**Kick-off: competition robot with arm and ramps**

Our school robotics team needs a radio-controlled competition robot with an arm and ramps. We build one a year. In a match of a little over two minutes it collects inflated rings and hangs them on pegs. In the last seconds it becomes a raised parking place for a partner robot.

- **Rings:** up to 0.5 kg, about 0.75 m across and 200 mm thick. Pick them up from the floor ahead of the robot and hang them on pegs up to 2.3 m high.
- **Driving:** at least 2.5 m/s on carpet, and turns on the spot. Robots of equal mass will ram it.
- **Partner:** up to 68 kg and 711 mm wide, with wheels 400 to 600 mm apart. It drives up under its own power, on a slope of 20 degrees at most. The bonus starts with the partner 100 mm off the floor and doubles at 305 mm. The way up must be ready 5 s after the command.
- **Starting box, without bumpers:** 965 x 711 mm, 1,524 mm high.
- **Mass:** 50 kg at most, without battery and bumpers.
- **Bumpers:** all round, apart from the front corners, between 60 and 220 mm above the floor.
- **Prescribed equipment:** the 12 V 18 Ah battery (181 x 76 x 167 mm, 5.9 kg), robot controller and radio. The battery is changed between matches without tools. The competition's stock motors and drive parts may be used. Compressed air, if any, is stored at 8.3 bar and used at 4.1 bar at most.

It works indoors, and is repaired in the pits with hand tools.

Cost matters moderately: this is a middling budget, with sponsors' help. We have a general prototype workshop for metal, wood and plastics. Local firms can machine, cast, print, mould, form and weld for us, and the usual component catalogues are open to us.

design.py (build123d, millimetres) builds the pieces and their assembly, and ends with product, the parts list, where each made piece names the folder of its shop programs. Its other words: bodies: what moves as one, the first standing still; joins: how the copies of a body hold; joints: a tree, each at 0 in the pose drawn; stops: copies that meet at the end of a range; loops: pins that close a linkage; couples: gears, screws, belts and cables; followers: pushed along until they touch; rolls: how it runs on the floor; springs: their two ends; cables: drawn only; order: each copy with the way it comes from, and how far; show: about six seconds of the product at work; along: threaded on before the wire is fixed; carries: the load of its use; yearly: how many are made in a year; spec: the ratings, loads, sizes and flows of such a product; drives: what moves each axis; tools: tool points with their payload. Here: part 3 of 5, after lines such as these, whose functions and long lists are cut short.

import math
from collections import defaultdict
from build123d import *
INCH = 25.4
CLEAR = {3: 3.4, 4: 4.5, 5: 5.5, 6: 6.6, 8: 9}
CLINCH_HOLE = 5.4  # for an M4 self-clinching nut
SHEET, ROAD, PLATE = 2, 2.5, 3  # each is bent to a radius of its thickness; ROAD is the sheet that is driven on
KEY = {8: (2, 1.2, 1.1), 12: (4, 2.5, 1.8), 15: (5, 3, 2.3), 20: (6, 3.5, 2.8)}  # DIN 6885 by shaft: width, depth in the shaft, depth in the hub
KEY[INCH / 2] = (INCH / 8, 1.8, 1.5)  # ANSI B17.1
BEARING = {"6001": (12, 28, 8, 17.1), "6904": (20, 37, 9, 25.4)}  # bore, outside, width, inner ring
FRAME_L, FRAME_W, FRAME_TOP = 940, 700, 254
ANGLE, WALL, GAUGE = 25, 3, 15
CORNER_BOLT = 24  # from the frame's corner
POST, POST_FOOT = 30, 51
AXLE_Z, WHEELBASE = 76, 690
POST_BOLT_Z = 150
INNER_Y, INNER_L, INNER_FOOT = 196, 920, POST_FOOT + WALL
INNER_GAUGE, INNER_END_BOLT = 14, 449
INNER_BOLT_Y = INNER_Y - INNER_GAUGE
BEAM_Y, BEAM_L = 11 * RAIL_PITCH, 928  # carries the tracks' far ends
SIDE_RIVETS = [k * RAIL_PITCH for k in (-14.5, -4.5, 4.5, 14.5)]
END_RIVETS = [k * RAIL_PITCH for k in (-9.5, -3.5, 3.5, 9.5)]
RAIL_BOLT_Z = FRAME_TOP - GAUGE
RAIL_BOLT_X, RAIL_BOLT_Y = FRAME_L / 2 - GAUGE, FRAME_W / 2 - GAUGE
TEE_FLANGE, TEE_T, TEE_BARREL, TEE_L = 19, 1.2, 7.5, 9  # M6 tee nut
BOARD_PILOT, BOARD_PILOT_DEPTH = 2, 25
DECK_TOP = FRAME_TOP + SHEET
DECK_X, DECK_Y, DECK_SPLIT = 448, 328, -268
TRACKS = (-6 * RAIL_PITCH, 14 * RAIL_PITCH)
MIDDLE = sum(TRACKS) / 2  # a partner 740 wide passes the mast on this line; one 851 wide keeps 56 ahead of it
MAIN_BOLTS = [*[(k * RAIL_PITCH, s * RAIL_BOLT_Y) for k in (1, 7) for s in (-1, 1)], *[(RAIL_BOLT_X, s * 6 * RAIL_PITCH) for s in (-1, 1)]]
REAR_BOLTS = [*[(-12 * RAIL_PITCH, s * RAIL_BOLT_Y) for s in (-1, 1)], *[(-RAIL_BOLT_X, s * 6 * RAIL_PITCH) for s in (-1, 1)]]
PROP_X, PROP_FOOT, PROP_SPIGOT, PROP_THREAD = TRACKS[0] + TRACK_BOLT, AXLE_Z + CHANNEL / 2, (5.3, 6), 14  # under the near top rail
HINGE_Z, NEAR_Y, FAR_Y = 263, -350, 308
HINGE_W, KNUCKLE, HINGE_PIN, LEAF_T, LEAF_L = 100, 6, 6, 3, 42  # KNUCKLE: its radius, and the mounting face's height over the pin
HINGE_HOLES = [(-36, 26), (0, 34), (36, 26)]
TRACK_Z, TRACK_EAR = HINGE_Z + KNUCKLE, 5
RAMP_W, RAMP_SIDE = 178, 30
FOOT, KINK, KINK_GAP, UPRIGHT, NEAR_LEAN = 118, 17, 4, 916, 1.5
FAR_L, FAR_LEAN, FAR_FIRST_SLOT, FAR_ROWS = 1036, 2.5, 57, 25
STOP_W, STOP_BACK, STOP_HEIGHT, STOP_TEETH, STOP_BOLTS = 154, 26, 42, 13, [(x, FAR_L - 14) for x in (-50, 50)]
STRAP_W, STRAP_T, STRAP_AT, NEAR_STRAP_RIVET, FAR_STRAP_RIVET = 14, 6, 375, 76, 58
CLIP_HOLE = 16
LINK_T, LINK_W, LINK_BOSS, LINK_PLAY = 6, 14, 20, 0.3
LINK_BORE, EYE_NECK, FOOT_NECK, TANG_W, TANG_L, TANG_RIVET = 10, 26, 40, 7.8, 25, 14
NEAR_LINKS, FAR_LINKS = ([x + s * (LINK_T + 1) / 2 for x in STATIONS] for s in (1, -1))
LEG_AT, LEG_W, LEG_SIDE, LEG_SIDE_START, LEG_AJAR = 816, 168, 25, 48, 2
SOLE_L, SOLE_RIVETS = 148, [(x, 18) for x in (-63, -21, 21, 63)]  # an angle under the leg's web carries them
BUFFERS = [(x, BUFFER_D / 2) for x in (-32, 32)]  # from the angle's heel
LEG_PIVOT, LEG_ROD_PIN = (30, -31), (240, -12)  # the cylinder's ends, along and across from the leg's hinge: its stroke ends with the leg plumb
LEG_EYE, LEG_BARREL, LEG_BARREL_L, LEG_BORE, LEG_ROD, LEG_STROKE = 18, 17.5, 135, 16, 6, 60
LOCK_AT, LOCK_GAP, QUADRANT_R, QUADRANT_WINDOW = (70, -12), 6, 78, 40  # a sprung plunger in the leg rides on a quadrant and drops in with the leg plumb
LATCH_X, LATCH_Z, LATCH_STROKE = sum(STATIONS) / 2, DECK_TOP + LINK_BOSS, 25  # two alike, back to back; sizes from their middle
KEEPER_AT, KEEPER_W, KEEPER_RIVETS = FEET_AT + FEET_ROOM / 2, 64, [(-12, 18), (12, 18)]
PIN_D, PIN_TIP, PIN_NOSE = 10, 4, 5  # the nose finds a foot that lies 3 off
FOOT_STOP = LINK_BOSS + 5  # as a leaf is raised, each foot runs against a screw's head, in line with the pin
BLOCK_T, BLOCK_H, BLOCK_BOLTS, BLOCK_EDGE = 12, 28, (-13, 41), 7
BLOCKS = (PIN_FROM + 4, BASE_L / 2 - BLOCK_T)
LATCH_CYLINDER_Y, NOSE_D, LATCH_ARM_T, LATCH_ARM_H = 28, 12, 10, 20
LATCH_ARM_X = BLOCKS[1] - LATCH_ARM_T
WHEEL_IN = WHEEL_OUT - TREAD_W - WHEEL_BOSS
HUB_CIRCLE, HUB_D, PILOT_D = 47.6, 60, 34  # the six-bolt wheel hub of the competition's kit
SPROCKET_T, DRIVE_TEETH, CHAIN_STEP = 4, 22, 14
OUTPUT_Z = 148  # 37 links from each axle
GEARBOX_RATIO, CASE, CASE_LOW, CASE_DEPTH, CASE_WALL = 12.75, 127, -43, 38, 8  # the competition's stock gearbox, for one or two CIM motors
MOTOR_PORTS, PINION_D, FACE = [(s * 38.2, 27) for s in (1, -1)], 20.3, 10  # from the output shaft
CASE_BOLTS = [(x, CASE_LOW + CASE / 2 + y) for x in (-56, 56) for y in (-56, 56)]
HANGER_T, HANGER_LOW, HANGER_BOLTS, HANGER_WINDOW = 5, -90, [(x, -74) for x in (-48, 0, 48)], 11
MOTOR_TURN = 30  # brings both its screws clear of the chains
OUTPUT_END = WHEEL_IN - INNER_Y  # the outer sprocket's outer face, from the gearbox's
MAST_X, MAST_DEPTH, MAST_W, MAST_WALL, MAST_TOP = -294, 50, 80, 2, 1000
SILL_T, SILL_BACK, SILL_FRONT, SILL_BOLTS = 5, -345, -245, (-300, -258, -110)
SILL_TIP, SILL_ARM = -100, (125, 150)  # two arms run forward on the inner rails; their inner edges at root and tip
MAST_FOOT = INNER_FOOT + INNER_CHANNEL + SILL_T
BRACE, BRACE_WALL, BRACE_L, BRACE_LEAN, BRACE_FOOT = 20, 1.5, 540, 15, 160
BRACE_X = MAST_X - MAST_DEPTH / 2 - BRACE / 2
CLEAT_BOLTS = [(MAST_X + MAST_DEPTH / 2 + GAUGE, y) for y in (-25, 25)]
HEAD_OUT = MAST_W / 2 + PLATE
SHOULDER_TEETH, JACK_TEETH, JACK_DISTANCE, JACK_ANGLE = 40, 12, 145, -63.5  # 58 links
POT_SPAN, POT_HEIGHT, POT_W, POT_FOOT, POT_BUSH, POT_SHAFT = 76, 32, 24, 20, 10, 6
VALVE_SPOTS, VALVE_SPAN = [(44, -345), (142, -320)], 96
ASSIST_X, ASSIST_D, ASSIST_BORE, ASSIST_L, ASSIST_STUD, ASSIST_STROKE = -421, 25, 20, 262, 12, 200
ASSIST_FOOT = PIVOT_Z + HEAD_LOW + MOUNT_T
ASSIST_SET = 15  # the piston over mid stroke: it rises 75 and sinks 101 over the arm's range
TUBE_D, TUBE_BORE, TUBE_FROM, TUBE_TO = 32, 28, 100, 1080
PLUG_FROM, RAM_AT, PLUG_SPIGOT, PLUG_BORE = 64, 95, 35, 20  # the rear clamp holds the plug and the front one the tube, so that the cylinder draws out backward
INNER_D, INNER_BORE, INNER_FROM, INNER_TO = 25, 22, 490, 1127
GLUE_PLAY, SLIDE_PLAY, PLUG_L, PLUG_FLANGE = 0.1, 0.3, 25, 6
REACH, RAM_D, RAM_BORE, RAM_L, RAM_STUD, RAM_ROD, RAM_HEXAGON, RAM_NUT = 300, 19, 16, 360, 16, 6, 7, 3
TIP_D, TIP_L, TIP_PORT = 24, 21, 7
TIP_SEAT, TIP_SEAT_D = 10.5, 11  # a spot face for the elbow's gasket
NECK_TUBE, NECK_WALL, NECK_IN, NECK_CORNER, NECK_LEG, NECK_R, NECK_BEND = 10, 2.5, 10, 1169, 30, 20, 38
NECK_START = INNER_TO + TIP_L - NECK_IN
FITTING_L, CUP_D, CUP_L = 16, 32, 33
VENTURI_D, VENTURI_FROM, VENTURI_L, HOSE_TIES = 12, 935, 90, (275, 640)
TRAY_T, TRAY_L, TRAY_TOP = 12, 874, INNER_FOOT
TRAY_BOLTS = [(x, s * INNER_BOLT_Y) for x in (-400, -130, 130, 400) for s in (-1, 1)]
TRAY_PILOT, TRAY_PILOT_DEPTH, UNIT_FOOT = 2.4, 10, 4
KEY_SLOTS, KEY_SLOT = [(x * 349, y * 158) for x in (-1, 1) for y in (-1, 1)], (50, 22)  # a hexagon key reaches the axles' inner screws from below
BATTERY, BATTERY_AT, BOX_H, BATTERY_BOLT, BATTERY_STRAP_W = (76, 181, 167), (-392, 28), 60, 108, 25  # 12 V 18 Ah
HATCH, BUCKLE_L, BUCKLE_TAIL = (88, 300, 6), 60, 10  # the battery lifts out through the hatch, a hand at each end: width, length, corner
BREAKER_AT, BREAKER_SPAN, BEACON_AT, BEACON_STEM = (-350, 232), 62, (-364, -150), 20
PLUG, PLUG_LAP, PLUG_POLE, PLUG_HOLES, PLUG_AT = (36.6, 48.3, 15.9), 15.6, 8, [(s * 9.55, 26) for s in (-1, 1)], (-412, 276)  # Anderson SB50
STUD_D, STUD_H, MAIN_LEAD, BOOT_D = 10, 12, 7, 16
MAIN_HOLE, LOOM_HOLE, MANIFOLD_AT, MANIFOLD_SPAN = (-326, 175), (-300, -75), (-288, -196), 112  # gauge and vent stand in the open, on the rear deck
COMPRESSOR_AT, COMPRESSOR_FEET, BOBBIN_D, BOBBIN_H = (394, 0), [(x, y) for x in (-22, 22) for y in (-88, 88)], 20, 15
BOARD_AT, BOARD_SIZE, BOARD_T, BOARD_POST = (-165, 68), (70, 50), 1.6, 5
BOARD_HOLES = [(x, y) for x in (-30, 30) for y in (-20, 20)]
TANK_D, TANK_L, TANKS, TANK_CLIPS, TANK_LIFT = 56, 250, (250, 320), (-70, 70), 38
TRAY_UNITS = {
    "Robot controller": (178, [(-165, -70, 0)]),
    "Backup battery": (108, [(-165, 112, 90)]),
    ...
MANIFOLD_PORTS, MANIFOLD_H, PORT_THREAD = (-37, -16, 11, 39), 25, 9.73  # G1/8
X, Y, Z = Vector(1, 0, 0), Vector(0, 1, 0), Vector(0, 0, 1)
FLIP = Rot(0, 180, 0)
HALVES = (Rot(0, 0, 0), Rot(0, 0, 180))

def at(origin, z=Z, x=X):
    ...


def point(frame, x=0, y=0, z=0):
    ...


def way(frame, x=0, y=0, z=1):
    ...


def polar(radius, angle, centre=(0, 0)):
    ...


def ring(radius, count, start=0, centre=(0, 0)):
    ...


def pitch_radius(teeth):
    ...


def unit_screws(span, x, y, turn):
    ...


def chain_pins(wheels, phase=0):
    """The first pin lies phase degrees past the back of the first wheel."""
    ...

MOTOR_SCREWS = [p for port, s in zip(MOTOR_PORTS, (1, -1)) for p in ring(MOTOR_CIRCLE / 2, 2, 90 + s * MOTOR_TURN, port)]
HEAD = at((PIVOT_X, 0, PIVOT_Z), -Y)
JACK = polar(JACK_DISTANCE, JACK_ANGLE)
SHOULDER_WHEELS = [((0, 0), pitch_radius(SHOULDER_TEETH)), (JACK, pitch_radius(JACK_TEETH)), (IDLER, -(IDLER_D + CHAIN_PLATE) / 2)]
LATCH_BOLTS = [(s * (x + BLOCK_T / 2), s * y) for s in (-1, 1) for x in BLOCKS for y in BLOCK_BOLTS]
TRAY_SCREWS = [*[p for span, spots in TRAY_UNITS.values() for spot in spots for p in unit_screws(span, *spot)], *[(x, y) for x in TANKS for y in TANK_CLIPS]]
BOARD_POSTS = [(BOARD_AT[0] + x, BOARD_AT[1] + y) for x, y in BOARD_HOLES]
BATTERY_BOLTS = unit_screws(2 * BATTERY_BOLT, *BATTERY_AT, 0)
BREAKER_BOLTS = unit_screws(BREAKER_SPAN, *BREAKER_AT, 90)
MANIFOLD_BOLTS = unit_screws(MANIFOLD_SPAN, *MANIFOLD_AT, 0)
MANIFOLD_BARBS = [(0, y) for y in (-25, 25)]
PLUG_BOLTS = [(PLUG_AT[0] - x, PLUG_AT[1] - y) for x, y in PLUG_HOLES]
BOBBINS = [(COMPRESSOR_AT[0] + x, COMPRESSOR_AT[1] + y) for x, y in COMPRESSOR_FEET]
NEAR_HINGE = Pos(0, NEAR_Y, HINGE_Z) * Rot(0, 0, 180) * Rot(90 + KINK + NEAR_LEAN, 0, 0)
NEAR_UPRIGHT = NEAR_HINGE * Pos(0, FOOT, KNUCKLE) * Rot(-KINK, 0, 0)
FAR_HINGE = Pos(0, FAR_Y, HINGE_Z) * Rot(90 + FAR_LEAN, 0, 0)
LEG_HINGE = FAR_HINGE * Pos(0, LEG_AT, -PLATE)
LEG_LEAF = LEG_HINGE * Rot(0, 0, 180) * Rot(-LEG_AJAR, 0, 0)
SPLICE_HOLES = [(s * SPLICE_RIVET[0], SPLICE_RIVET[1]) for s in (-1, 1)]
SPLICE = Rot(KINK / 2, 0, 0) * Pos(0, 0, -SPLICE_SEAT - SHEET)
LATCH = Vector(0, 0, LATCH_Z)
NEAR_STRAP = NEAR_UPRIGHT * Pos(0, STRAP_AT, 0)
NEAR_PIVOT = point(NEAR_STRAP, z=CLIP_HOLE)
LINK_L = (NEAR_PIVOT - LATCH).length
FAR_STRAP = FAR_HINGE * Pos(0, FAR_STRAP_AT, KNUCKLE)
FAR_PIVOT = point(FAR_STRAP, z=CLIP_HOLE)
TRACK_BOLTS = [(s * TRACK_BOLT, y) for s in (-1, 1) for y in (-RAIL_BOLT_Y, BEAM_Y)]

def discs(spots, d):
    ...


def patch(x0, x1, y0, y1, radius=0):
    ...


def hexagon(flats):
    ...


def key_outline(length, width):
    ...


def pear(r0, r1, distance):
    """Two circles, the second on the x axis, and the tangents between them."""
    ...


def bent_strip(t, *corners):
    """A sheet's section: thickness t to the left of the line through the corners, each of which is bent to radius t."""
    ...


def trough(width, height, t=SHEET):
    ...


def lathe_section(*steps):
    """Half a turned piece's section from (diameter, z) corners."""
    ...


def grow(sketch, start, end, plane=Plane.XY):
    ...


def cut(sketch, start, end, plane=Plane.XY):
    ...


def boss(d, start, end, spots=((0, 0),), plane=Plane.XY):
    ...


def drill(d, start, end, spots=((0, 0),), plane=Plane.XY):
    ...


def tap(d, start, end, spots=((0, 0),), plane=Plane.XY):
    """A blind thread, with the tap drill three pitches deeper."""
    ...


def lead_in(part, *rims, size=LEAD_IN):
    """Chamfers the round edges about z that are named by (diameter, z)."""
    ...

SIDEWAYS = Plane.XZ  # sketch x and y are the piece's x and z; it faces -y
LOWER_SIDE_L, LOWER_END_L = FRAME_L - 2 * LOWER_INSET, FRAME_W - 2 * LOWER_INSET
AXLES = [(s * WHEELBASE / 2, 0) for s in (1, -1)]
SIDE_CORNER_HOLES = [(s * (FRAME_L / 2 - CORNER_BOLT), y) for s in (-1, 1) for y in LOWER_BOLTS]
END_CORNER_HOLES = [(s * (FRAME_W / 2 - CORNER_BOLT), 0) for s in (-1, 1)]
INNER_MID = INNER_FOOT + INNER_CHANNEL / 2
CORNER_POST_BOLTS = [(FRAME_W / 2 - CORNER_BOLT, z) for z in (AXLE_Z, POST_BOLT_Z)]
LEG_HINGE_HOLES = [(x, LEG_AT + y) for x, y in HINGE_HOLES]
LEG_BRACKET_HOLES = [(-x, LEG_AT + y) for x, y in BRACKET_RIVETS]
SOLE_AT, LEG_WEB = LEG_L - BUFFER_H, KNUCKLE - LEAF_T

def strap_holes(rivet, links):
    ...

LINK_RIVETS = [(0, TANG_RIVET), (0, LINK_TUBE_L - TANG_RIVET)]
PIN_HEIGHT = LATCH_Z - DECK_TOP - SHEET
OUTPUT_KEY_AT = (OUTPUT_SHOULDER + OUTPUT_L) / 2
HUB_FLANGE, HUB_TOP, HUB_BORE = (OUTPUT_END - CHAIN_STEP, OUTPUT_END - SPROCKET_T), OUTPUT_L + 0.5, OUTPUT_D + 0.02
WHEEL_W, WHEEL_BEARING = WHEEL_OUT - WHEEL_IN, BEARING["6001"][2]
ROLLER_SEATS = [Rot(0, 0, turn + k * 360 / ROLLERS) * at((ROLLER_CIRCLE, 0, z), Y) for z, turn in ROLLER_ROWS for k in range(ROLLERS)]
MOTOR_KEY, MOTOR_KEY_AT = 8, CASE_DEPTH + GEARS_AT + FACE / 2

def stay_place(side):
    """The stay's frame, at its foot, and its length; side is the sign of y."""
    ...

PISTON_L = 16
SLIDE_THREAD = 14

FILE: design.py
TIP_THREAD, TIP_CORE = NECK_IN + 2, 18


def make_tip_plug():
    with BuildPart() as plug:
        revolve(lathe_section((0, -PLUG_L), (INNER_BORE - GLUE_PLAY, -PLUG_L), (INNER_BORE - GLUE_PLAY, 0), (TIP_D, 0), (TIP_D, TIP_L), (0, TIP_L)))
        lead_in(plug, (INNER_BORE - GLUE_PLAY, -PLUG_L), (TIP_D, TIP_L), size=0.8)
        drill(NECK_TUBE, TIP_L, TIP_L - TIP_THREAD)
        drill(NECK_TUBE - 1, TIP_L, TIP_L - TIP_CORE)
        drill(TIP_SEAT_D, TIP_SEAT, TIP_D, [(0, TIP_PORT)], SIDEWAYS)
        drill(5, 0, TIP_D, [(0, TIP_PORT)], SIDEWAYS)
    return plug.part


NECK_TANGENT = NECK_R * math.tan(math.radians(NECK_BEND / 2))
NECK_THREADS = (NECK_IN + 7, NECK_IN + 2)  # M10x1, sealed with thread tape
NECK_RUNS = (NECK_CORNER - NECK_START - NECK_TANGENT, NECK_LEG - NECK_TANGENT)


def make_cup_neck():
    corner = NECK_CORNER - NECK_START
    with BuildPart() as neck:
        with BuildLine(Plane.YZ) as path:
            FilletPolyline((0, 0), (0, corner), polar(NECK_LEG, 90 + NECK_BEND, (0, corner)), radius=NECK_R)
        sweep(discs([(0, 0)], NECK_TUBE) - discs([(0, 0)], NECK_TUBE - 2 * NECK_WALL), path.line)
    return neck.part


def make_cup_fitting():
    with BuildPart() as fitting:
        grow(hexagon(14), 0, FITTING_L)
        boss(9, FITTING_L, FITTING_L + 7)
        drill(NECK_TUBE, 0, NECK_IN + 2)
        drill(5, 0, FITTING_L + 7)
    return fitting.part


def make_suction_cup():
    folds = [(20, 0), (24, 5), (CUP_D, 9), (CUP_D - 8, 13), (CUP_D, 17), (CUP_D - 8, 21), (CUP_D, 25), (CUP_D - 8, 29), (CUP_D - 3, CUP_L)]
    with BuildPart() as cup:
        revolve(lathe_section((9, 0), *folds, *[(d - 4, z) for d, z in folds[:1:-1]], (9, 7)))
    return cup.part


def make_ram_barrel():
    with BuildPart() as barrel:
        boss(RAM_D, 0, RAM_L)
        boss(RAM_STUD, PLUG_FROM - RAM_AT, 0)
        drill(RAM_BORE, 15, 15 + PISTON_L + REACH)
        cut(hexagon(RAM_HEXAGON + 0.1), 20, RAM_L)
    return barrel.part


RAM_SHOULDER, RAM_THREAD = INNER_FROM - PLUG_L - RAM_NUT - 1 - RAM_AT, RAM_NUT + SLIDE_THREAD - 1


def make_ram_rod():
    """A hexagon rod, which keeps the cup upright."""
    with BuildPart() as rod:
        boss(RAM_BORE - 0.1, 15, 15 + PISTON_L)
        grow(hexagon(RAM_HEXAGON), 15 + PISTON_L, RAM_SHOULDER)
        boss(RAM_ROD, RAM_SHOULDER, RAM_SHOULDER + RAM_THREAD)
    return rod.part


def make_venturi():
    with BuildPart() as venturi:
        boss(VENTURI_D, 10, VENTURI_L - 10)
        boss(9, 0, VENTURI_L)
        drill(3, 0, VENTURI_L)
    return venturi.part


def make_cable_tie():
    distance = (TUBE_D + VENTURI_D) / 2
    with BuildPart() as tie:
        grow(Rot(0, 0, -90) * (pear(TUBE_D / 2 + 1, VENTURI_D / 2 + 1, distance) - pear(TUBE_D / 2, VENTURI_D / 2, distance)), -2, 2)
    return tie.part


def make_elbow():
    with BuildPart() as elbow:
        boss(5, -5, 0)
        boss(9, 0, 11)
        boss(7, 0, 10, [(0, 6)], SIDEWAYS)
        drill(2.5, -5, 7)
        drill(2.5, 0, 10, [(0, 6)], SIDEWAYS)
    return elbow.part


# ================================================================ tray, electrics and air
def tray_outline():
    return patch(-TRAY_L / 2, TRAY_L / 2, -INNER_Y, INNER_Y, 8)


def key_slots():
    return [Pos(*spot) * Rot(0, 0, 90) * key_outline(*KEY_SLOT) for spot in KEY_SLOTS]


def make_tray():
    with BuildPart() as tray:
        grow(tray_outline(), -TRAY_T, 0)
        drill(CLEAR[5], -TRAY_T, 0, TRAY_BOLTS + BATTERY_BOLTS + BOBBINS)
        for slot in key_slots():
            cut(slot, -TRAY_T, 0)
        drill(TRAY_PILOT, 0, -TRAY_PILOT_DEPTH, TRAY_SCREWS)
        drill(BOARD_PILOT, 0, -TRAY_PILOT_DEPTH, BOARD_POSTS)
    return tray.part


BATTERY_EAR = BATTERY_BOLT + 11


def make_battery_box():
    with BuildPart() as box:
        grow(trough(BATTERY[0] + 4 * SHEET + 1, BOX_H), -BATTERY[1] / 2, BATTERY[1] / 2, SIDEWAYS)
        grow(patch(-BATTERY_STRAP_W / 2, BATTERY_STRAP_W / 2, -BATTERY_EAR, BATTERY_EAR, 3), 0, SHEET)
        drill(CLEAR[5], 0, SHEET, unit_screws(2 * BATTERY_BOLT, 0, 0, 0))
    return box.part


def make_battery_strap():
    """One half, from the box's ear to the buckle."""
    side, top = BATTERY[1] / 2 + SHEET, BATTERY[2]
    with BuildPart() as strap:
        grow(bent_strip(SHEET, (-BATTERY_EAR, 0), (-side, 0), (-side, top), (BUCKLE_TAIL - BUCKLE_L / 2, top)), -BATTERY_STRAP_W / 2, BATTERY_STRAP_W / 2, Plane.YZ)
        drill(CLEAR[5], 0, SHEET, [(0, -BATTERY_BOLT)])
    return strap.part


def make_buckle():
    half = BATTERY_STRAP_W / 2
    with BuildPart() as buckle:
        grow(patch(-half - 4, half + 4, -BUCKLE_L / 2, BUCKLE_L / 2, 3), 0, 9)
        drill(16, 0, 9, [(s * (half + 7), 0) for s in (-1, 1)])
        for s in (-1, 1):
            cut(patch(-half, half, s * (BUCKLE_L / 2 - BUCKLE_TAIL), s * BUCKLE_L), 0, SHEET)
    return buckle.part


BATTERY_POLES = [(26, 72), (26, -72)]


def make_battery():
    w, l, h = BATTERY
    with BuildPart() as battery:
        grow(patch(-w / 2, w / 2, -l / 2, l / 2, 3), 0, h)
        boss(STUD_D, h, h + STUD_H, BATTERY_POLES)
    return battery.part


def make_terminal_boot():
    """Hangs on the top of its stud."""
    with BuildPart() as boot:
        revolve(lathe_section((STUD_D - 0.6, -STUD_H), (BOOT_D, -STUD_H), (BOOT_D, 2), (MAIN_LEAD + 3, 9), (MAIN_LEAD, 9), (MAIN_LEAD, 0), (STUD_D - 0.6, 0)))
    return boot.part


def make_battery_plug():
    """Either half of the pair: the leads enter at y = 0, and the other half lies upside down on its nose."""
    width, length, height = PLUG
    with BuildPart() as plug:
        grow(patch(-width / 2, width / 2, 0, length, 1), 0, height)
        cut(patch(-width, width, length - PLUG_LAP, length), height / 2, height)
        drill(MAIN_LEAD + 4, 0, -8, [(s * PLUG_POLE, height / 2) for s in (-1, 1)], SIDEWAYS)
        drill(3.8, 0, height, PLUG_HOLES)
    return plug.part


def cased_unit(width, span, height, hole=3.8):
    """A case between two screw lugs, which lie along y."""
    grow(patch(-6, 6, -span / 2 - 4, span / 2 + 4, 2), 0, UNIT_FOOT)
    grow(patch(-width / 2, width / 2, 6 - span / 2, span / 2 - 6, 3), 0, height)
    drill(hole, 0, UNIT_FOOT, ring(span / 2, 2, 90))


def span_of(unit):
    return TRAY_UNITS[unit][0]


# Terminals, plugs and ports on top of the bought units: (x, y, z).
CONTROLLER_PLUGS = {name: (x, y, 36) for x, names in ((36, "pwm1 pwm2 pwm3 relay1 relay2 relay3 relay4 power"), (-36, "radio backup sensors")) for name, y in zip(names.split(), range(-70, 71, 20) if x > 0 else (-50, 20, 60))}
PANEL_STUDS = {"plus": (-22, 55, 28 + STUD_H), "minus": (-22, -55, 28 + STUD_H)}
PANEL_WAYS = [(24, y, 34) for y in range(-63, 64, 12)]
VICTOR = {"in+": (-22, 10, 20), "in-": (-22, -10, 20), "out+": (22, 10, 20), "out-": (22, -10, 20), "pwm": (-22, 27, 20)}
SPIKE = {"in": (-13, 12, 28), "signal": (-13, -12, 28), "a": (13, 12, 28), "b": (13, -12, 28)}
VALVE = {"coil": (0, -30, 30), "in": (0, 2, 30), "a": (0, 17, 30), "b": (0, 32, 30)}
VALVE_W, EXHAUST_THREAD, THROTTLE_STUD = 22, 5, 4
EXHAUSTS = [(VALVE[port][1], VALVE_W / 2) for port in "ab"]  # two M5 ports in the valve's side
REGULATOR = {"in": (13, 14, 38), "out": (-13, -14, 38)}
COMPRESSOR = {"a": (-12, 62, 70), "b": (-12, 46, 70), "out": (0, -50, 116)}
BARB_L = 12
BACKUP_POLES = [(x, 35, 22) for x in (-6, 6)]
BREAKER_STUDS = [(14, -14, 24 + STUD_H), (-14, 14, 24 + STUD_H)]


def terminals(spots, d, height):
    for x, y, z in spots:
        boss(d, z - height, z, [(x, y)])


def make_robot_controller():
    with BuildPart() as unit:
        cased_unit(96, span_of("Robot controller"), 30)
        for x, y, z in CONTROLLER_PLUGS.values():
            grow(patch(x - 5, x + 5, y - 7, y + 7), 30, z)
    return unit.part


def make_backup_battery():
    with BuildPart() as unit:
        cased_unit(32, span_of("Backup battery"), 18)
        terminals(BACKUP_POLES, 7, 4)
    return unit.part


def make_breaker_panel():
    with BuildPart() as unit:
        cased_unit(70, span_of("Breaker panel"), 28)
        terminals(PANEL_STUDS.values(), STUD_D, STUD_H)
        terminals(PANEL_WAYS, 7, 6)
        for y in range(-56, 57, 16):
            grow(patch(-10, 14, y - 4, y + 4), 28, 48)
    return unit.part


def make_speed_controller():
    with BuildPart() as unit:
        cased_unit(56, span_of("Speed controller"), 15)
        grow(patch(-16, 16, -20, 20, 2), 15, 48)
        cut(discs([(0, 0)], 30) - discs([(0, 0)], 14), 40, 48)
        terminals(VICTOR.values(), 7, 5)
    return unit.part


def make_relay():
    with BuildPart() as unit:
        cased_unit(42, span_of("Relay"), 23)
        terminals(SPIKE.values(), 7, 5)
    return unit.part


def make_valve():
    with BuildPart() as unit:
        cased_unit(VALVE_W, VALVE_SPAN, VALVE_W)
        terminals(VALVE.values(), 10, 8)
        tap(5, VALVE_W / 2, VALVE_W / 2 - EXHAUST_THREAD, EXHAUSTS, Plane.YZ)
    return unit.part


def make_throttle():
    """One in each exhaust of the telescope's valve sets its speed out and in; a nut locks the needle"""
    with BuildPart() as throttle:
        boss(5, -THROTTLE_STUD, 0)
        grow(hexagon(8), 0, 5)
        boss(7.5, 5, 12)
        grow(hexagon(7), 12, 14)
        boss(3, 14, 18)
        boss(6, 18, 22)
        drill(2, -THROTTLE_STUD, 10)
        drill(2, -4, 4, [(0, 9)], Plane.YZ)
    return throttle.part


def make_regulator():
    with BuildPart() as unit:
        cased_unit(42, span_of("Regulator"), 30)
        boss(24, 30, 70)
        boss(10, 0, -41, [(0, 22)], Plane.YZ)
        boss(9, 22, 32, [(-36, 0)])
        boss(34, 32, 50, [(-36, 0)])
        terminals(REGULATOR.values(), 10, 8)
    return unit.part


def make_compressor():
    with BuildPart() as unit:
        grow(patch(-30, 30, -96, 96, 6), 0, UNIT_FOOT)
        grow(patch(-30, 30, -78, 78, 3), 0, 12)
        drill(CLEAR[5], 0, UNIT_FOOT, COMPRESSOR_FEET)
        boss(60, -78, 25, [(0, 38)], SIDEWAYS)
        grow(patch(-28, 28, -78, -22, 6), 12, 80)
        for z in range(80, 104, 6):
            boss(38, z, z + 3, [(0, -50)])
            grow(patch(-26, 26, -76, -24, 6), z + 3, z + 6)
        terminals(COMPRESSOR.values(), 10, 12)
    return unit.part


BOBBIN_STUD, BOBBIN_THREAD = 12, 8


def make_rubber_mount():
    with BuildPart() as mount:
        boss(BOBBIN_D, 0, BOBBIN_H)
        boss(5, BOBBIN_H, BOBBIN_H + BOBBIN_STUD)
        drill(5, 0, BOBBIN_THREAD)
    return mount.part


def make_manifold():
    with BuildPart() as unit:
        cased_unit(25, MANIFOLD_SPAN, MANIFOLD_H, CLEAR[5])
        drill(PORT_THREAD, MANIFOLD_H, 8, [(0, y) for y in MANIFOLD_PORTS])
        drill(7, -45, 45, [(0, 12)], SIDEWAYS)
        boss(10, -BARB_L, 0, MANIFOLD_BARBS)
        drill(4, -BARB_L, 12, MANIFOLD_BARBS)
    return unit.part


def port_nipple():
    boss(PORT_THREAD, -7, 0)
    grow(hexagon(14), 0, 8)


def make_pressure_switch():
    with BuildPart() as unit:
        port_nipple()
        boss(24, 8, 44)
        boss(8, 44, 50)
    return unit.part


def make_relief_valve():
    with BuildPart() as unit:
        port_nipple()
        boss(13, 8, 38)
    return unit.part


def make_gauge():
    with BuildPart() as unit:
        port_nipple()
        boss(10, 8, 14)
        boss(38, 14, 34)
    return unit.part


def make_vent_valve():
    with BuildPart() as unit:
        port_nipple()
        boss(14, 8, 34)
        grow(patch(-18, 18, -4, 4, 2), 34, 38)
    return unit.part


def make_tank():
    with BuildPart() as tank:
        boss(TANK_D, -TANK_L / 2, TANK_L / 2, plane=SIDEWAYS)
        fillet(tank.edges().filter_by(GeomType.CIRCLE), 10)
        boss(11, -TANK_L / 2 - 10, TANK_L / 2 + 10, plane=SIDEWAYS)
    return tank.part


def make_tank_clip():
    with BuildPart() as clip:
        boss(TANK_D + 6, -8, 8, [(0, TANK_LIFT)], SIDEWAYS)
        grow(patch(-12, 12, 0, 12), -8, 8, SIDEWAYS)
        drill(TANK_D, -8, 8, [(0, TANK_LIFT)], SIDEWAYS)
        cut(patch(-TANK_D, TANK_D, TANK_LIFT + 7, 2 * TANK_D), -8, 8, SIDEWAYS)
        drill(8, UNIT_FOOT, TANK_LIFT)
        drill(3.8, 0, UNIT_FOOT)
    return clip.part


def make_main_breaker():
    with BuildPart() as unit:
        cased_unit(48, BREAKER_SPAN, 24, CLEAR[5])
        terminals(BREAKER_STUDS, STUD_D, STUD_H)
        boss(10, 24, 30)
    return unit.part


RADIO_PLUG = (0, -25, 30)


def make_radio():
    with BuildPart() as unit:
        cased_unit(54, VALVE_SPAN, 24)
        terminals([RADIO_PLUG], 12, 6)
        boss(8, 24, 34, [(18, 30)])
        boss(6, -30, -110, [(18, 30)], SIDEWAYS)
    return unit.part


def make_sensor_board():
    w, l = BOARD_SIZE
    with BuildPart() as board:
        grow(patch(-w / 2, w / 2, -l / 2, l / 2), 0, BOARD_T)
        drill(3.2, 0, BOARD_T, BOARD_HOLES)
    return board.part


def make_beacon_base():
    with BuildPart() as base:
        revolve(lathe_section((0, -12), (BEACON_STEM, -12), (BEACON_STEM, 0), (36, 0), (36, 8), (47, 16), (47, 26), (0, 26)))
    return base.part


def make_beacon_lens():
    with BuildPart() as lens:
        boss(47, 26, 59)
        fillet(lens.edges().sort_by(Axis.Z)[-1], 20)
        drill(40, 26, 42)
    return lens.part


# ================================================================ standard parts
def make_button_screw(d, length):
    head, height = {3: (5.7, 1.65), 4: (7.6, 2.2), 5: (9.5, 2.75), 6: (10.5, 3.3), INCH / 4: (11.1, 3.35), 8: (14, 4.4)}[d]
    with BuildPart() as screw:
        revolve(lathe_section((0, -length), (0.76 * d, -length), (d, 0.12 * d - length), (d, 0), (head, 0), (head, 0.15 * height), (0.9 * head, 0.4 * height), (0.68 * head, 0.8 * height), (0.4 * head, height), (0, height)))
        cut(hexagon(0.6 * d), 0.4 * height, height)
    return screw.part


def make_cap_screw(d, length):
    with BuildPart() as screw:
        boss(d, -length, 0)
        boss(1.5 * d + 1, 0, d)
        cut(hexagon(0.8 * d), 0.45 * d, d)
    return screw.part


def make_set_screw(d, length):
    with BuildPart() as screw:
        boss(d, -length, 0)
        lead_in(screw, (d, -length), size=0.12 * d)
        cut(hexagon(d / 2), -d / 2, 0)
    return screw.part


def make_tapping_screw(d, length):
    with BuildPart() as screw:
        revolve(lathe_section((0, -length), (0.2 * d, -length), (d, 0.8 * d - length), (d, 0), (1.9 * d, 0), (1.9 * d, 0.48 * d), (1.25 * d, 0.83 * d), (0, 0.83 * d)))
    return screw.part


def make_wood_screw(d, length):
    with BuildPart() as screw:
        revolve(lathe_section((0, -length), (d, 1.2 * d - length), (d, -d / 2), (2 * d, 0), (0, 0)))
    return screw.part


def make_nut(d, flats, height, collar=0):
    with BuildPart() as nut:
        grow(hexagon(flats), 0, height)
        if collar:
            boss(0.94 * flats, height, height + collar)
        drill(d, 0, height + collar)
    return nut.part


def make_tee_nut():
    with BuildPart() as nut:
        boss(TEE_FLANGE, 0, TEE_T)
        boss(TEE_BARREL, -TEE_L, 0)
        drill(6, -TEE_L, TEE_T)
    return nut.part


def make_clinch_nut():
    with BuildPart() as nut:
        boss(7.9, 0, 2)
        boss(CLINCH_HOLE, -0.9, 0)
        drill(4, -0.9, 2)
    return nut.part


def make_rivet(d, grip):
    with BuildPart() as rivet:
        revolve(lathe_section((0, 0.6 * d), (0.9 * d, 0.46 * d), (1.75 * d, 0), (d, 0), (d, -grip), (1.75 * d, -grip), (0.9 * d, -grip - 0.46 * d), (0, -grip - 0.6 * d)))
    return rivet.part


def make_ring(outside, bore, width, rounded):
    with BuildPart() as race:
        boss(outside, 0, width)
        drill(bore, 0, width)
        lead_in(race, (rounded, 0), (rounded, width), size=0.3)
    return race.part


def make_inner_ring(size):
    bore, _, width, outside = BEARING[size]
    return make_ring(outside, bore, width, bore)

def make_outer_ring(size):
    _, outside, width, inside = BEARING[size]
    return make_ring(outside, inside + 0.1, width, outside)


def make_key(d, length):
    """Lies in its seat on a shaft along z."""
    width, depth, _ = KEY[d]
    with BuildPart() as key:
        grow(key_outline(length, width), d / 2 - depth, d / 2 - depth + width, Plane.YZ)
    return key.part


def make_staple():
    with BuildPart() as staple:
        grow(patch(-5.5, 5.5, -8, 0.5) - patch(-5, 5, -8, 0), -0.6, 0.6, SIDEWAYS)
    return staple.part


# ================================================================ putting it together
# Screws that have no lock nut, and go into metal, are set with thread-locker
places, bodies, joins = defaultdict(list), defaultdict(list), []
CENTRE = [(0, 0)]
UNDER = Rot(180, 0, 0)
WASHER_T, AXLE_WASHER_T = 1.5, 1.6


def fit(piece, *spots, body="frame"):
    """Notes where copies of a piece go and what they move with; gives their names."""
    names = [f"{piece}-{len(places[piece]) + k + 1}" for k in range(len(spots))]
    places[piece] += spots
    bodies[body] += names
    return names


def put(names, direction=Z, travel=60):
    return {"put": names, "from": list(direction), "travel": travel}


def drop(piece, face, spots=CENTRE, body="frame", travel=60):
    """Copies that come straight down onto a face."""
    return put(fit(piece, *[face * Pos(*spot) for spot in spots], body=body), way(face), travel)


def back_of(face, spots, depth):
    """The same spots, seen from the other side of the work."""
    return face * Pos(0, 0, -depth) * UNDER, [(x, -y) for x, y in spots]


def drop_in(piece, face, spots, clear, body="frame", travel=12):
    """One copy that first comes sideways into a tight place, from clear (x, y) nearer the robot's middle."""
    place = face * Pos(*spots[0])
    sideways = [-math.copysign(1, here) * by for here, by in zip(place.position, clear)]
    return {"put": fit(piece, place, body=body), "path": [list(way(face) * travel), [*sideways, 0]]}


def bolted(bolt, face, spots, grip, body="frame", clear=None, travel=12):
    nut, (back, behind) = f"Lock nut {bolt.split()[-1][:2]}", back_of(face, spots, grip)
    yield drop(bolt, face, spots, body)
    yield from [drop_in(nut, back, [spot], clear, body, travel) for spot in behind] if clear else [drop(nut, back, behind, body, travel)]


def aside(name, steps, direction=Z, travel=300):
    yield {"group": name, "steps": list(steps)}
    yield put(["@" + name], direction, travel)


def join(kind, names, other):
    joins.extend([name, other, kind] for name in names)
    return names


def latest(piece):
    return f"{piece}-{len(places[piece])}"


def bearing(size, seat, inner, outer, housing, direction):
    rings = fit(f"Inner ring {size}", seat, body=inner) + join("press", fit(f"Outer ring {size}", seat, body=outer), housing)
    return put(rings, direction)


def keyed(key, shaft, middle, body):
    return put(fit(key, shaft * Pos(0, 0, middle), body=body), way(shaft, 1, 0, 0), 20)


def side_face(y, z=0):
    """Looks out of the near side: x forward, y up."""
    return at((0, -y, z), -Y)


QUARTERS = (Rot(0, 0, 90), Rot(0, 0, -90))
SIDES = {"right": HALVES[0], "left": HALVES[1]}


def lower_frame():
    for half in HALVES:
        yield put(fit("Inner rail", half * at((0, -INNER_Y, INNER_MID), Y, -X)))
    for quarter in QUARTERS:
        yield put(fit("Lower end rail", quarter * at((0, -LOWER_SIDE_L / 2, AXLE_Z), Y, -X)), way(quarter, 0, -1, 0))
    yield from bolted("Bolt M5x16", at((0, 0, POST_FOOT), -Z), [(x * INNER_END_BOLT, y * INNER_BOLT_Y) for x in (-1, 1) for y in (-1, 1)], 2 * WALL, clear=(30, 40))


def drive_motor(box):
    return box * Pos(*MOTOR_PORTS[0], -CASE_DEPTH) * Rot(0, 0, MOTOR_TURN)


def gearbox(side, box):
    out, motor, rotor, output = way(box), drive_motor(box), f"{side} rotor", f"{side} output"
    yield put(fit("Gearbox case", box) + fit("Gearbox pinion", motor * Pos(0, 0, MOTOR_KEY_AT - FACE / 2), body=rotor) + fit("Gearbox output", box, body=output))
    yield put(join("press", fit("Port plug", box * Pos(*MOTOR_PORTS[1], -CASE_DEPTH)), latest("Gearbox case")), -out)
    yield keyed("Output key", box, OUTPUT_KEY_AT, output)
    yield drop("Gearbox plate", box)
    yield from bolted("Bolt M5x50", box * Pos(0, 0, HANGER_T), CASE_BOLTS, HANGER_T + CASE_DEPTH)
    yield from aside(f"{side} hub", output_hub(box, output), out, 80)
    yield drop("End washer M6", box * Pos(0, 0, HUB_TOP), body=output)
    yield drop("Hub screw", box * Pos(0, 0, HUB_TOP + WASHER_T), body=output)
    yield from aside(f"{side} motor", [put(fit("Drive motor", motor) + fit("Drive rotor", motor, body=rotor)), keyed("Key 2x8", motor, MOTOR_KEY_AT, rotor)], -out)
    yield drop("Motor screw", box, MOTOR_SCREWS[:2], travel=100)


def output_hub(box, body):
    low, high = HUB_FLANGE
    yield put(fit("Output hub", box, body=body))
    yield drop("Drive sprocket", box * Pos(0, 0, high), body=body)
    yield drop("Bolt M5x12", box * Pos(0, 0, high + SPROCKET_T), ring(HUB_CIRCLE / 2, 3), body)
    yield drop("Drive sprocket", box * Pos(0, 0, low) * UNDER, body=body)
    yield drop("Bolt M5x12", box * Pos(0, 0, low - SPROCKET_T) * UNDER, ring(HUB_CIRCLE / 2, 3, 60), body)


tyres = {}


def wheel(hub, body, kind, step):
    out = way(hub)
    tyres[body] = fit("Tread", hub, body=body) if kind == "Wheel" else fit("Omni roller", *[hub * seat for seat in ROLLER_SEATS], body=body)
    yield put(fit(kind, hub, body=body) + tyres[body])
    yield bearing("6001", hub * Pos(0, 0, WHEEL_W - WHEEL_BEARING), "frame", body, latest(kind), out)
    yield put(fit("Axle", hub * Pos(0, 0, INNER_Y - WHEEL_IN)), out, 120)
    yield put(fit("Bearing spacer", hub * Pos(0, 0, WHEEL_BEARING - SPROCKET_T)), -out, 80)
    yield bearing("6001", hub * Pos(0, 0, -SPROCKET_T), "frame", body, latest(kind), -out)
    if step:
        yield put(fit("Sprocket spacer", hub * Pos(0, 0, -step - SPROCKET_T), body=body), -out)
    yield drop("Drive sprocket", hub * Pos(0, 0, -step) * UNDER, body=body)
    yield drop("Bolt M5x30" if step else "Bolt M5x16", hub * Pos(0, 0, -step - SPROCKET_T) * UNDER, ring(HUB_CIRCLE / 2, 6), body)
    yield put(fit("Axle spacer", hub * Pos(0, 0, INNER_Y - WHEEL_IN)), -out)


def side_rail(half):
    yield put(fit("Lower side rail", half * at((0, -LOWER_END_L / 2, AXLE_Z), Y, -X)))
    for s, turn in ((-1, 0), (1, 90)):
        yield put(fit("Corner post", half * Pos(s * (FRAME_L / 2 - WALL), WALL - FRAME_W / 2, POST_FOOT) * Rot(0, 0, turn)), way(half, s, -1, 0))
    yield from bolted("Bolt M5x16", half * side_face(FRAME_W / 2 - WALL, AXLE_Z), SIDE_CORNER_HOLES, 2 * WALL)


def axle_screws(face, spots):
    yield drop("Washer M8", face, spots, travel=30)
    yield drop("Bolt M8x20", face * Pos(0, 0, AXLE_WASHER_T), spots)


def drive_side(side, half):
    box = half * side_face(INNER_Y, OUTPUT_Z)
    out = way(box)
    yield from aside(f"{side} gearbox", gearbox(side, box), out)
    yield from bolted("Bolt M5x16", box * Pos(0, 0, HANGER_T), HANGER_BOLTS, HANGER_T + WALL, travel=40)
    for end, x, kind, step in (("front", WHEELBASE / 2, "Wheel", 0), ("rear", -WHEELBASE / 2, "Omni wheel", CHAIN_STEP)):
        hub = Pos(x, 0, 0) * half * side_face(WHEEL_IN, AXLE_Z)
        yield from aside(f"{side} {end} wheel", wheel(hub, f"{side} {end} wheel", kind, step), out)
        yield from axle_screws(hub * Pos(0, 0, INNER_Y - WALL - WHEEL_IN) * UNDER, CENTRE)
        chain = at(point(box, z=OUTPUT_END - step - SPROCKET_T / 2), (0, -x, 0), (x, 0, AXLE_Z - OUTPUT_Z))
        yield {"put": fit("Drive chain", chain), "in_place": "threaded"}
    yield from aside(f"{side} side rail", side_rail(half), out, 120)
    yield from axle_screws(half * side_face(LOWER_END_L / 2, AXLE_Z), AXLES)


def corners():
    """A third end rail, upside down, backs the front bumper's upper half."""
    front, rear = QUARTERS
    yield put(fit("Lower end rail", front * at((0, -LOWER_SIDE_L / 2, POST_BOLT_Z), Y, X)), Z, 140)
    for quarter, walls in ((front, (2, 2)), (rear, (2, 1))):
        face = quarter * side_face(FRAME_L / 2)
        yield put(fit("Corner plate", face * Pos(0, 0, -PLATE), face * FLIP), way(face))
        for count, (x, y) in zip(walls, CORNER_POST_BOLTS):
            yield from bolted("Bolt M5x20" if count > 1 else "Bolt M5x16", face, [(x, y), (-x, y)], PLATE + count * WALL, clear=(30, 28))


def tower():
    """TIG welded, then powder coated."""
    yield put(fit("Sill", Pos(0, 0, MAST_FOOT - SILL_T)))
    yield put(join("weld", fit("Mast", Pos(MAST_X, 0, MAST_FOOT)), "Sill-1"))
    for half, s in zip(HALVES, (1, -1)):
        yield put(join("weld", join("weld", fit("Brace", Pos(BRACE_X, s * BRACE_FOOT, MAST_FOOT) * half * Rot(BRACE_LEAN, 0, 0)), "Sill-1"), "Mast-1"), -X)
    for name, s in (("Left stay", 1), ("Right stay", -1)):
        yield put(join("weld", join("weld", fit(name, stay_place(s)[0]), "Sill-1"), "Mast-1"), Vector(0, s, 1).normalized())
    yield put(join("weld", fit("Cleat", at((MAST_X + MAST_DEPTH / 2, 0, FRAME_TOP), -Z, Y)), "Mast-1"), X)


TRAY = Pos(0, 0, TRAY_TOP)
COMPRESSOR_FOOT = TRAY * Pos(*COMPRESSOR_AT, BOBBIN_H)


def tray_spot(unit, k=0):
    x, y, turn = TRAY_UNITS[unit][1][k]
    return TRAY * Pos(x, y) * Rot(0, 0, turn)


def boots(unit, frame, studs):
    return put(join("press", fit("Terminal boot", *[frame * Pos(*stud) for stud in studs]), latest(unit)), Z, 20)


def tray():
    yield put(fit("Tray", TRAY))
    for unit, (_, spots) in TRAY_UNITS.items():
        yield put(fit(unit, *[tray_spot(unit, k) for k in range(len(spots))]))
    yield drop("Tank clip", TRAY, [(x, y) for x in TANKS for y in TANK_CLIPS])
    yield drop("Screw 3.5x13", TRAY * Pos(0, 0, UNIT_FOOT), TRAY_SCREWS, travel=130)
    for k, x in enumerate(TANKS):
        yield drop("Tank", TRAY * Pos(0, 0, TANK_LIFT), [(x, 0)])
        join("snap", [f"Tank clip-{2 * k + 1}", f"Tank clip-{2 * k + 2}"], latest("Tank"))
    yield boots("Breaker panel", tray_spot("Breaker panel"), [PANEL_STUDS["plus"]])
    yield drop("Rubber mount", TRAY, BOBBINS)
    yield drop("End washer M5", *back_of(TRAY, BOBBINS, TRAY_T))
    yield drop("Bolt M5x20", *back_of(TRAY, BOBBINS, TRAY_T + WASHER_T))
    yield drop("Compressor", COMPRESSOR_FOOT)
    yield drop("Lock nut M5", COMPRESSOR_FOOT * Pos(0, 0, UNIT_FOOT), COMPRESSOR_FEET)
    yield drop("Board post", TRAY, BOARD_POSTS)
    yield drop("Sensor board", TRAY * Pos(0, 0, BOARD_POST), [BOARD_AT])
    yield drop("Screw 2.9x16", TRAY * Pos(0, 0, BOARD_POST + BOARD_T), BOARD_POSTS)
    yield drop("Battery box", TRAY, [BATTERY_AT])


def tray_bolts():
    """Under the sill's arms, the nuts come in from ahead."""
    for spot in TRAY_BOLTS:
        yield from bolted("Bolt M5x25", *back_of(TRAY, [spot], TRAY_T), TRAY_T + WALL, clear=(45 if SILL_BACK < spot[0] < SILL_TIP else 0, 22))


def top_rail(turn, rail, panel, distance, rivets, name_plate=False):
    face = turn * side_face(distance)
    yield put(fit(rail, turn * at((0, -distance, FRAME_TOP), -Z, -X)))
    yield put(fit(panel, face * Pos(0, 0, -WALL - SHEET)), -way(face))
    if name_plate:
        yield drop("Name plate", face)
        yield drop("Rivet 4x7", face * Pos(0, 0, SHEET), [(x, RAIL_BOLT_Z) for x in rivets[1:3]])
    yield drop("Rivet 4x5", face, [(x, RAIL_BOLT_Z) for x in (rivets[::3] if name_plate else rivets)])


def top_frame():
    yield put(fit("Rail prop", Pos(PROP_X, -RAIL_BOLT_Y, PROP_FOOT)))
    yield put(fit("Deck beam", at((0, BEAM_Y + GAUGE, FRAME_TOP - WALL), -Z, X)))
    for name, quarter in zip(("front", "rear"), QUARTERS):
        yield from aside(f"{name} top rail", top_rail(quarter, "Top end rail", "End panel", FRAME_L / 2, END_RIVETS))
        yield from bolted("Bolt M5x16", quarter * side_face(FRAME_L / 2, RAIL_BOLT_Z), END_CORNER_HOLES, 2 * WALL, clear=(30, 20))
    yield from bolted("Bolt M5x16", Pos(0, 0, FRAME_TOP), [(s * RAIL_BOLT_X, BEAM_Y) for s in (-1, 1)], 2 * WALL, clear=(30, 0))
    for side, half in SIDES.items():
        yield from aside(f"{side} top rail", top_rail(half, "Top side rail", "Side panel", FRAME_W / 2, SIDE_RIVETS, side == "right"), way(half, 0, -1, 0))
        yield from bolted("Bolt M5x16", half * side_face(FRAME_W / 2, RAIL_BOLT_Z), [(s * (FRAME_L / 2 - CORNER_BOLT), 0) for s in (-1, 1)], 2 * WALL, clear=(25, 22))


DECK = Pos(0, 0, DECK_TOP)
LATCHES = {end: Pos(LATCH_X, 0, LATCH_Z) * half for end, half in (("rear", HALVES[1]), ("front", HALVES[0]))}
LATCH_RAM = at((BLOCKS[0], LATCH_CYLINDER_Y, 0), X, Z)


def latch(body, middle):
    """Threaded up along the pin, then bolted down on the base."""
    pin, ram, out = middle * at((0, 0, 0), X, Z), middle * LATCH_RAM, way(middle, 1, 0, 0)
    inner, outer = (middle * Pos(x, 0, -PIN_HEIGHT) for x in BLOCKS)
    yield put(fit("Latch block", inner))
    yield put(fit("Latch barrel", ram) + fit("Latch piston", ram, body=body), -out, 120)
    yield drop("Thin nut M12x1", ram * Pos(0, 0, BLOCK_T), travel=100)
    yield put(fit("Latch pin", pin, body=body), -out, 140)
    yield put(fit("Latch spring", pin * Pos(0, 0, BLOCKS[0] + BLOCK_T)), out, 120)
    yield put(fit("Latch arm", middle * Pos(LATCH_ARM_X, 0), body=body), out)
    yield drop("Lock nut M5", ram * Pos(0, 0, BLOCKS[1] - BLOCKS[0]), body=body)
    yield drop("Set screw M4x6", middle * Pos(LATCH_ARM_X + LATCH_ARM_T / 2, 0, PIN_D / 2 + 6), body=body)
    yield put(fit("Latch block", outer), out)
    yield drop("Cap screw M6x12", middle * at((BLOCKS[1] + BLOCK_T, -FOOT_STOP, 0), X, Z))


def main_deck():
    yield put(fit("Main deck", Pos(0, 0, FRAME_TOP)))
    yield drop("Latch base", DECK * Pos(LATCH_X, 0))
    for end, middle in LATCHES.items():
        yield from aside(f"{end} latch", latch(f"{end} latch", middle), Z, 60)
    yield from bolted("Bolt M4x40", DECK * Pos(LATCH_X, 0, SHEET + BLOCK_H), LATCH_BOLTS, BLOCK_H + 2 * SHEET)


BREAKER = DECK * Pos(*BREAKER_AT) * Rot(0, 0, 90)
MANIFOLD = DECK * Pos(*MANIFOLD_AT) * HALVES[1]
FRAME_PLUG = DECK * Pos(*PLUG_AT) * HALVES[1]
BATTERY_PLUG = FRAME_PLUG * Pos(0, 2 * PLUG[1] - PLUG_LAP, PLUG[2]) * UNDER


def deck_bolts(spots):
    """The nuts come in from below, outside the tray."""
    yield from bolted("Bolt M5x16", DECK, [(x, y) for x, y in spots if abs(y) > DECK_Y], SHEET + WALL, clear=(0, 30))
    yield from bolted("Bolt M5x16", DECK, [(x, y) for x, y in spots if abs(y) < DECK_Y], SHEET + WALL, clear=(30, -150), travel=34)


def manifold():
    yield put(fit("Manifold", MANIFOLD))
    for fitting, y in zip(("Pressure switch", "Relief valve", "Gauge", "Vent valve"), MANIFOLD_PORTS):
        yield drop(fitting, MANIFOLD * Pos(0, y, MANIFOLD_H))


def decks():
    yield {"put": fit("Rear deck", Pos(0, 0, FRAME_TOP)), "path": [[0, 0, 4], [-250, 0, 0]]}
    yield from deck_bolts(REAR_BOLTS)
    yield put(join("snap", fit("Hatch trim", DECK * Pos(*BATTERY_AT)), "Rear deck-1"))
    yield put(join("snap", fit("Deck grommet", *[DECK * Pos(*spot) for spot in (MAIN_HOLE, LOOM_HOLE)]), "Rear deck-1"), Z, 20)
    yield put(fit("Main breaker", BREAKER))
    yield from bolted("Bolt M5x16", DECK * Pos(0, 0, UNIT_FOOT), BREAKER_BOLTS, UNIT_FOOT + SHEET, clear=(150, 0), travel=16)
    yield boots("Main breaker", BREAKER, BREAKER_STUDS)
    yield put(fit("Frame plug", FRAME_PLUG) + fit("Battery plug", BATTERY_PLUG))
    yield from bolted("Bolt M3x25", DECK * Pos(0, 0, PLUG[2]), PLUG_BOLTS, PLUG[2] + SHEET, clear=(200, 0), travel=16)
    yield from aside("manifold", manifold(), Z, 60)
    yield from bolted("Bolt M5x16", DECK * Pos(0, 0, UNIT_FOOT), MANIFOLD_BOLTS, UNIT_FOOT + SHEET, clear=(50, 0))
    yield put(fit("Beacon base", DECK * Pos(*BEACON_AT)) + fit("Beacon lens", DECK * Pos(*BEACON_AT)))
    yield drop_in("Thin nut M20x1.5", *back_of(DECK, [BEACON_AT], SHEET), (0, -95), travel=14)
    yield from aside("main deck", main_deck())
    yield from deck_bolts(MAIN_BOLTS)
    yield from bolted("Bolt M5x16", DECK, CLEAT_BOLTS, SHEET + WALL, clear=(35, -225), travel=20)


def hinge(fixed, moving, fixed_body, moving_body, direction, spring=None):
    kind = "Hinge" if spring else "Leg hinge"
    parts = fit(f"{kind} fixed leaf", fixed, body=fixed_body) + fit(f"{kind} moving leaf", moving, body=moving_body)
    return put(parts + (fit(spring, fixed, body=fixed_body) if spring else []), direction)


NEAR_FIXED, FAR_FIXED = Pos(0, NEAR_Y, HINGE_Z), Pos(0, FAR_Y, HINGE_Z) * HALVES[1]
LEG_CYLINDER_X = LEG_W / 2 - SHEET - LINK_PLAY - LEG_EYE / 2
LEG_TAIL, LEG_FOOT = point(LEG_HINGE, LEG_CYLINDER_X, *LEG_PIVOT), point(LEG_LEAF, -LEG_CYLINDER_X, *LEG_ROD_PIN)
LEG_CYLINDER = at(LEG_TAIL, LEG_FOOT - LEG_TAIL)
PLUNGER = LEG_LEAF * at((LEG_W / 2 - SHEET, *LOCK_AT), X, Y)
ENDS = dict(zip(("rear", "front"), TRACKS))


def near_ramp(lane):
    upright, body = lane * NEAR_UPRIGHT, "near ramps"
    yield put(fit("Near ramp", upright, body=body), way(lane * NEAR_HINGE, 0, 1, 0))
    yield drop("Rivet 4x5.5", lane * NEAR_HINGE * Pos(0, 0, KNUCKLE + ROAD), HINGE_HOLES, body)
    for half in HALVES:
        splice = upright * SPLICE * half * Pos(RAMP_W / 2, 0, 0)
        yield put(fit("Splice", splice, body=body), way(splice, 1, 0, 0))
        yield drop("Rivet 5x4.5", splice * Plane.YZ.offset(SHEET).location, SPLICE_HOLES, body)
    yield put(join("glue", fit("Edge trim", upright * Pos(0, UPRIGHT, 0), body=body), latest("Near ramp")), way(upright, 0, 1, 0))


def folding_leg(lane, end):
    leg, leaf, plunger = f"{end} leg", lane * LEG_LEAF, lane * PLUNGER
    web = leaf * Pos(0, 0, LEG_WEB) * FLIP
    sole = web * at((0, SOLE_AT, -WALL), -Y)
    yield hinge(lane * LEG_HINGE, leaf, "far leaves", leg, Z)
    yield put(fit("Leg", web, body=leg), way(web))
    yield drop("Rivet 4x5", leaf * Pos(0, 0, KNUCKLE), HINGE_HOLES, leg)
    yield put(fit("Leg sole", sole, body=leg), -way(web))
    yield drop("Rivet 4x5", sole * SIDEWAYS.location, SOLE_RIVETS, leg)
    yield drop("Leg buffer", *back_of(sole, BUFFERS, 0), leg)
    yield drop("Lock nut M6", sole * Pos(0, 0, WALL), BUFFERS, leg, 20)
    yield put(fit("Plunger body", plunger, body=leg) + fit("Plunger pin", plunger, body=f"{end} leg lock"), -way(plunger), 20)
    yield drop("Thin nut M10x1", plunger * Pos(0, 0, SHEET), body=leg)


def far_leaf(lane, end):
    leaf, body, leg = lane * FAR_HINGE * Pos(0, 0, KNUCKLE), "far leaves", f"{end} leg"
    top, back = leaf * Pos(0, 0, ROAD), -way(leaf)
    yield put(fit("Far leaf", leaf, body=body), way(leaf, 0, 1, 0))
    yield drop("Rivet 4x5.5", top, HINGE_HOLES, body)
    yield put(fit("End stop", leaf * Pos(0, FAR_L, -SHEET), body=body), way(leaf, 0, 1, 0))
    yield from bolted("Bolt M4x12", top, STOP_BOLTS, ROAD + SHEET, body)
    yield put(fit("Leg bracket", leaf * Pos(0, LEG_AT, 0) * FLIP, body=body), back)
    yield drop("Rivet 4x5.5", top, LEG_BRACKET_HOLES, body)
    yield from aside(leg, folding_leg(lane, end), back, 100)
    yield drop("Rivet 4x8.5", top, LEG_HINGE_HOLES, body)
    yield put(fit("Leg barrel", lane * LEG_CYLINDER, body=f"{end} leg barrel") + fit("Leg rod", lane * LEG_CYLINDER, body=f"{end} leg rod"), back)
    for eye, wall, owner in ((LEG_TAIL, PLATE, body), (LEG_FOOT, SHEET, leg)):
        yield from bolted("Bolt M5x30", lane * at(eye + X * (LEG_EYE / 2 + LINK_PLAY + wall), X, Y), CENTRE, wall + LEG_EYE + 2 * LINK_PLAY, owner)


def track(x):
    lane = Pos(x, 0, 0)
    yield put(fit("Track", lane * Pos(0, 0, TRACK_Z)))
    for fixed, moving, body, spring in ((NEAR_FIXED, NEAR_HINGE, "near ramps", "Near kick spring"), (FAR_FIXED, FAR_HINGE, "far leaves", "Far kick spring")):
        yield hinge(lane * fixed, lane * moving, "frame", body, way(fixed, 0, -1, 0), spring)
        yield drop("Rivet 4x5.5", lane * fixed * Pos(0, 0, KNUCKLE + ROAD), HINGE_HOLES)


PAIRS = {"near": ("near ramps", NEAR_STRAP, NEAR_PIVOT, NEAR_LINKS, NEAR_STRAP_RIVET), "far": ("far leaves", FAR_STRAP, FAR_PIVOT, FAR_LINKS, FAR_STRAP_RIVET)}


def strap(pair):
    body, seat, _, links, _ = PAIRS[pair]
    inward = way(seat)
    yield put(fit(f"{pair.title()} strap", at(seat.position + X * MIDDLE - inward * (STRAP_T if inward.Y < 0 else 0), inward if inward.Y < 0 else -inward), body=body))
    for x in links:
        for s in (-1, 1):
            clip = at(seat.position + X * (x + s * (LINK_T / 2 + LINK_PLAY)), inward, (X * s).cross(inward))
            yield drop("Link clip", clip, body=body)
            yield drop("Rivet 4x9", clip * Pos(0, CLIP_HOLE, WALL), body=body)


def link(foot, body):
    tube, up = foot * Pos(0, FOOT_NECK), way(foot, 0, 1, 0)
    yield put(fit("Link tube", tube, body=body))
    yield put(fit("Link foot", foot, body=body), -up)
    yield put(fit("Link eye", foot * Pos(0, LINK_L) * HALVES[1], body=body), up)
    yield drop("Rivet 2.5x14", tube * Pos(0, 0, LINK_W / 2), LINK_RIVETS, body)


LINKS = [("near", "rear", NEAR_LINKS[0]), ("far", "rear", FAR_LINKS[0]), ("far", "front", FAR_LINKS[1]), ("near", "front", NEAR_LINKS[1])]


def leaves():
    for pair, end, x in LINKS:
        pivot, across = PAIRS[pair][2], X if pair == "near" else -X
        foot = at(LATCH + X * x, across, (pivot - LATCH).cross(across))
        yield from aside(f"{pair} {end} link", link(foot, f"{pair} {end} link"), X if end == "front" else -X, 24)
    for middle in LATCHES.values():
        keeper = middle * Pos(KEEPER_AT, 0, -LINK_BOSS) * QUARTERS[1]
        steps = [put(fit("Latch keeper", keeper)), *bolted("Cap screw M6x12", middle * at((KEEPER_AT, FOOT_STOP, 0), -X, Z), CENTRE, WALL)]
        yield from aside(latest("Latch keeper").lower(), steps, way(keeper, 0, 1, 0), 20)
        yield drop("Rivet 4x5", keeper * Pos(0, 0, WALL), KEEPER_RIVETS)
    for end, x in ENDS.items():
        near, far = ([(x + dx, y) for dx, y in TRACK_BOLTS if s * y > 0] for s in (-1, 1))
        yield drop("Near track spacer", Pos(0, 0, FRAME_TOP), near)
        yield drop("Far track spacer", Pos(0, 0, FRAME_TOP - WALL), far)
        yield from aside(f"{end} track", track(x), Z, 60)
        top, propped = Pos(0, 0, TRACK_Z + ROAD), [spot for spot in near if math.isclose(spot[0], PROP_X)]
        yield from [drop("Bolt M5x30", top, [spot]) for spot in propped]
        for bolt, spots, low, clear in (("Bolt M5x30", [spot for spot in near if spot not in propped], FRAME_TOP - WALL, (0, 30)), ("Bolt M5x35", far, FRAME_TOP - 2 * WALL, None)):
            yield from bolted(bolt, top, spots, TRACK_Z + ROAD - low, clear=clear)
    for end, x in ENDS.items():
        yield from near_ramp(Pos(x, 0, 0))
        yield from far_leaf(Pos(x, 0, 0), end)
    for pair, (body, seat, pivot, links, rivet) in PAIRS.items():
        inward = way(seat)
        yield from aside(f"{pair} strap", strap(pair), -inward, 100)
        yield drop("Rivet 4x8.5", at(seat.position - inward * STRAP_T, -inward), [(x, 0) for x in strap_holes(rivet, links)[0]], body)
        for x in links:
            face = X if x < MIDDLE else -X
            yield from bolted("Bolt M6x25", at(pivot + X * x + face * (LINK_T / 2 + LINK_PLAY + WALL), face, Z), CENTRE, LINK_T + 2 * (LINK_PLAY + WALL), body, travel=14)


NEAR_PLATE = HEAD * Pos(0, 0, HEAD_OUT)
FAR_PLATE = HEAD * Pos(0, 0, -HEAD_OUT) * FLIP
ASSIST = Pos(ASSIST_X, 0, ASSIST_FOOT)
PISTON = ASSIST * Pos(0, 0, ASSIST_L / 2 + ASSIST_SET)
VALVES = [NEAR_PLATE * Pos(*spot) for spot in VALVE_SPOTS]


def far_side(spots):
    return [(-x, y) for x, y in spots]


JACK_TURN = next(math.degrees(math.atan2(y - JACK[1], x - JACK[0])) for x, y in chain_pins(SHOULDER_WHEELS, JACK_ANGLE) if math.dist((x, y), JACK) < pitch_radius(JACK_TEETH) + 0.01)  # a gap on a pin
WORM = FAR_PLATE * Pos(*far_side([JACK])[0])
RADIO = FAR_PLATE * Pos(*far_side(VALVE_SPOTS)[0]) * HALVES[1]
POT = FAR_PLATE * Pos(0, 0, POT_HEIGHT + SHEET)


def clinch_nuts(face, spots):
    step = drop("Clinch nut M4", *back_of(face, spots, PLATE))
    join("press", step["put"], latest("Head plate"))
    return step
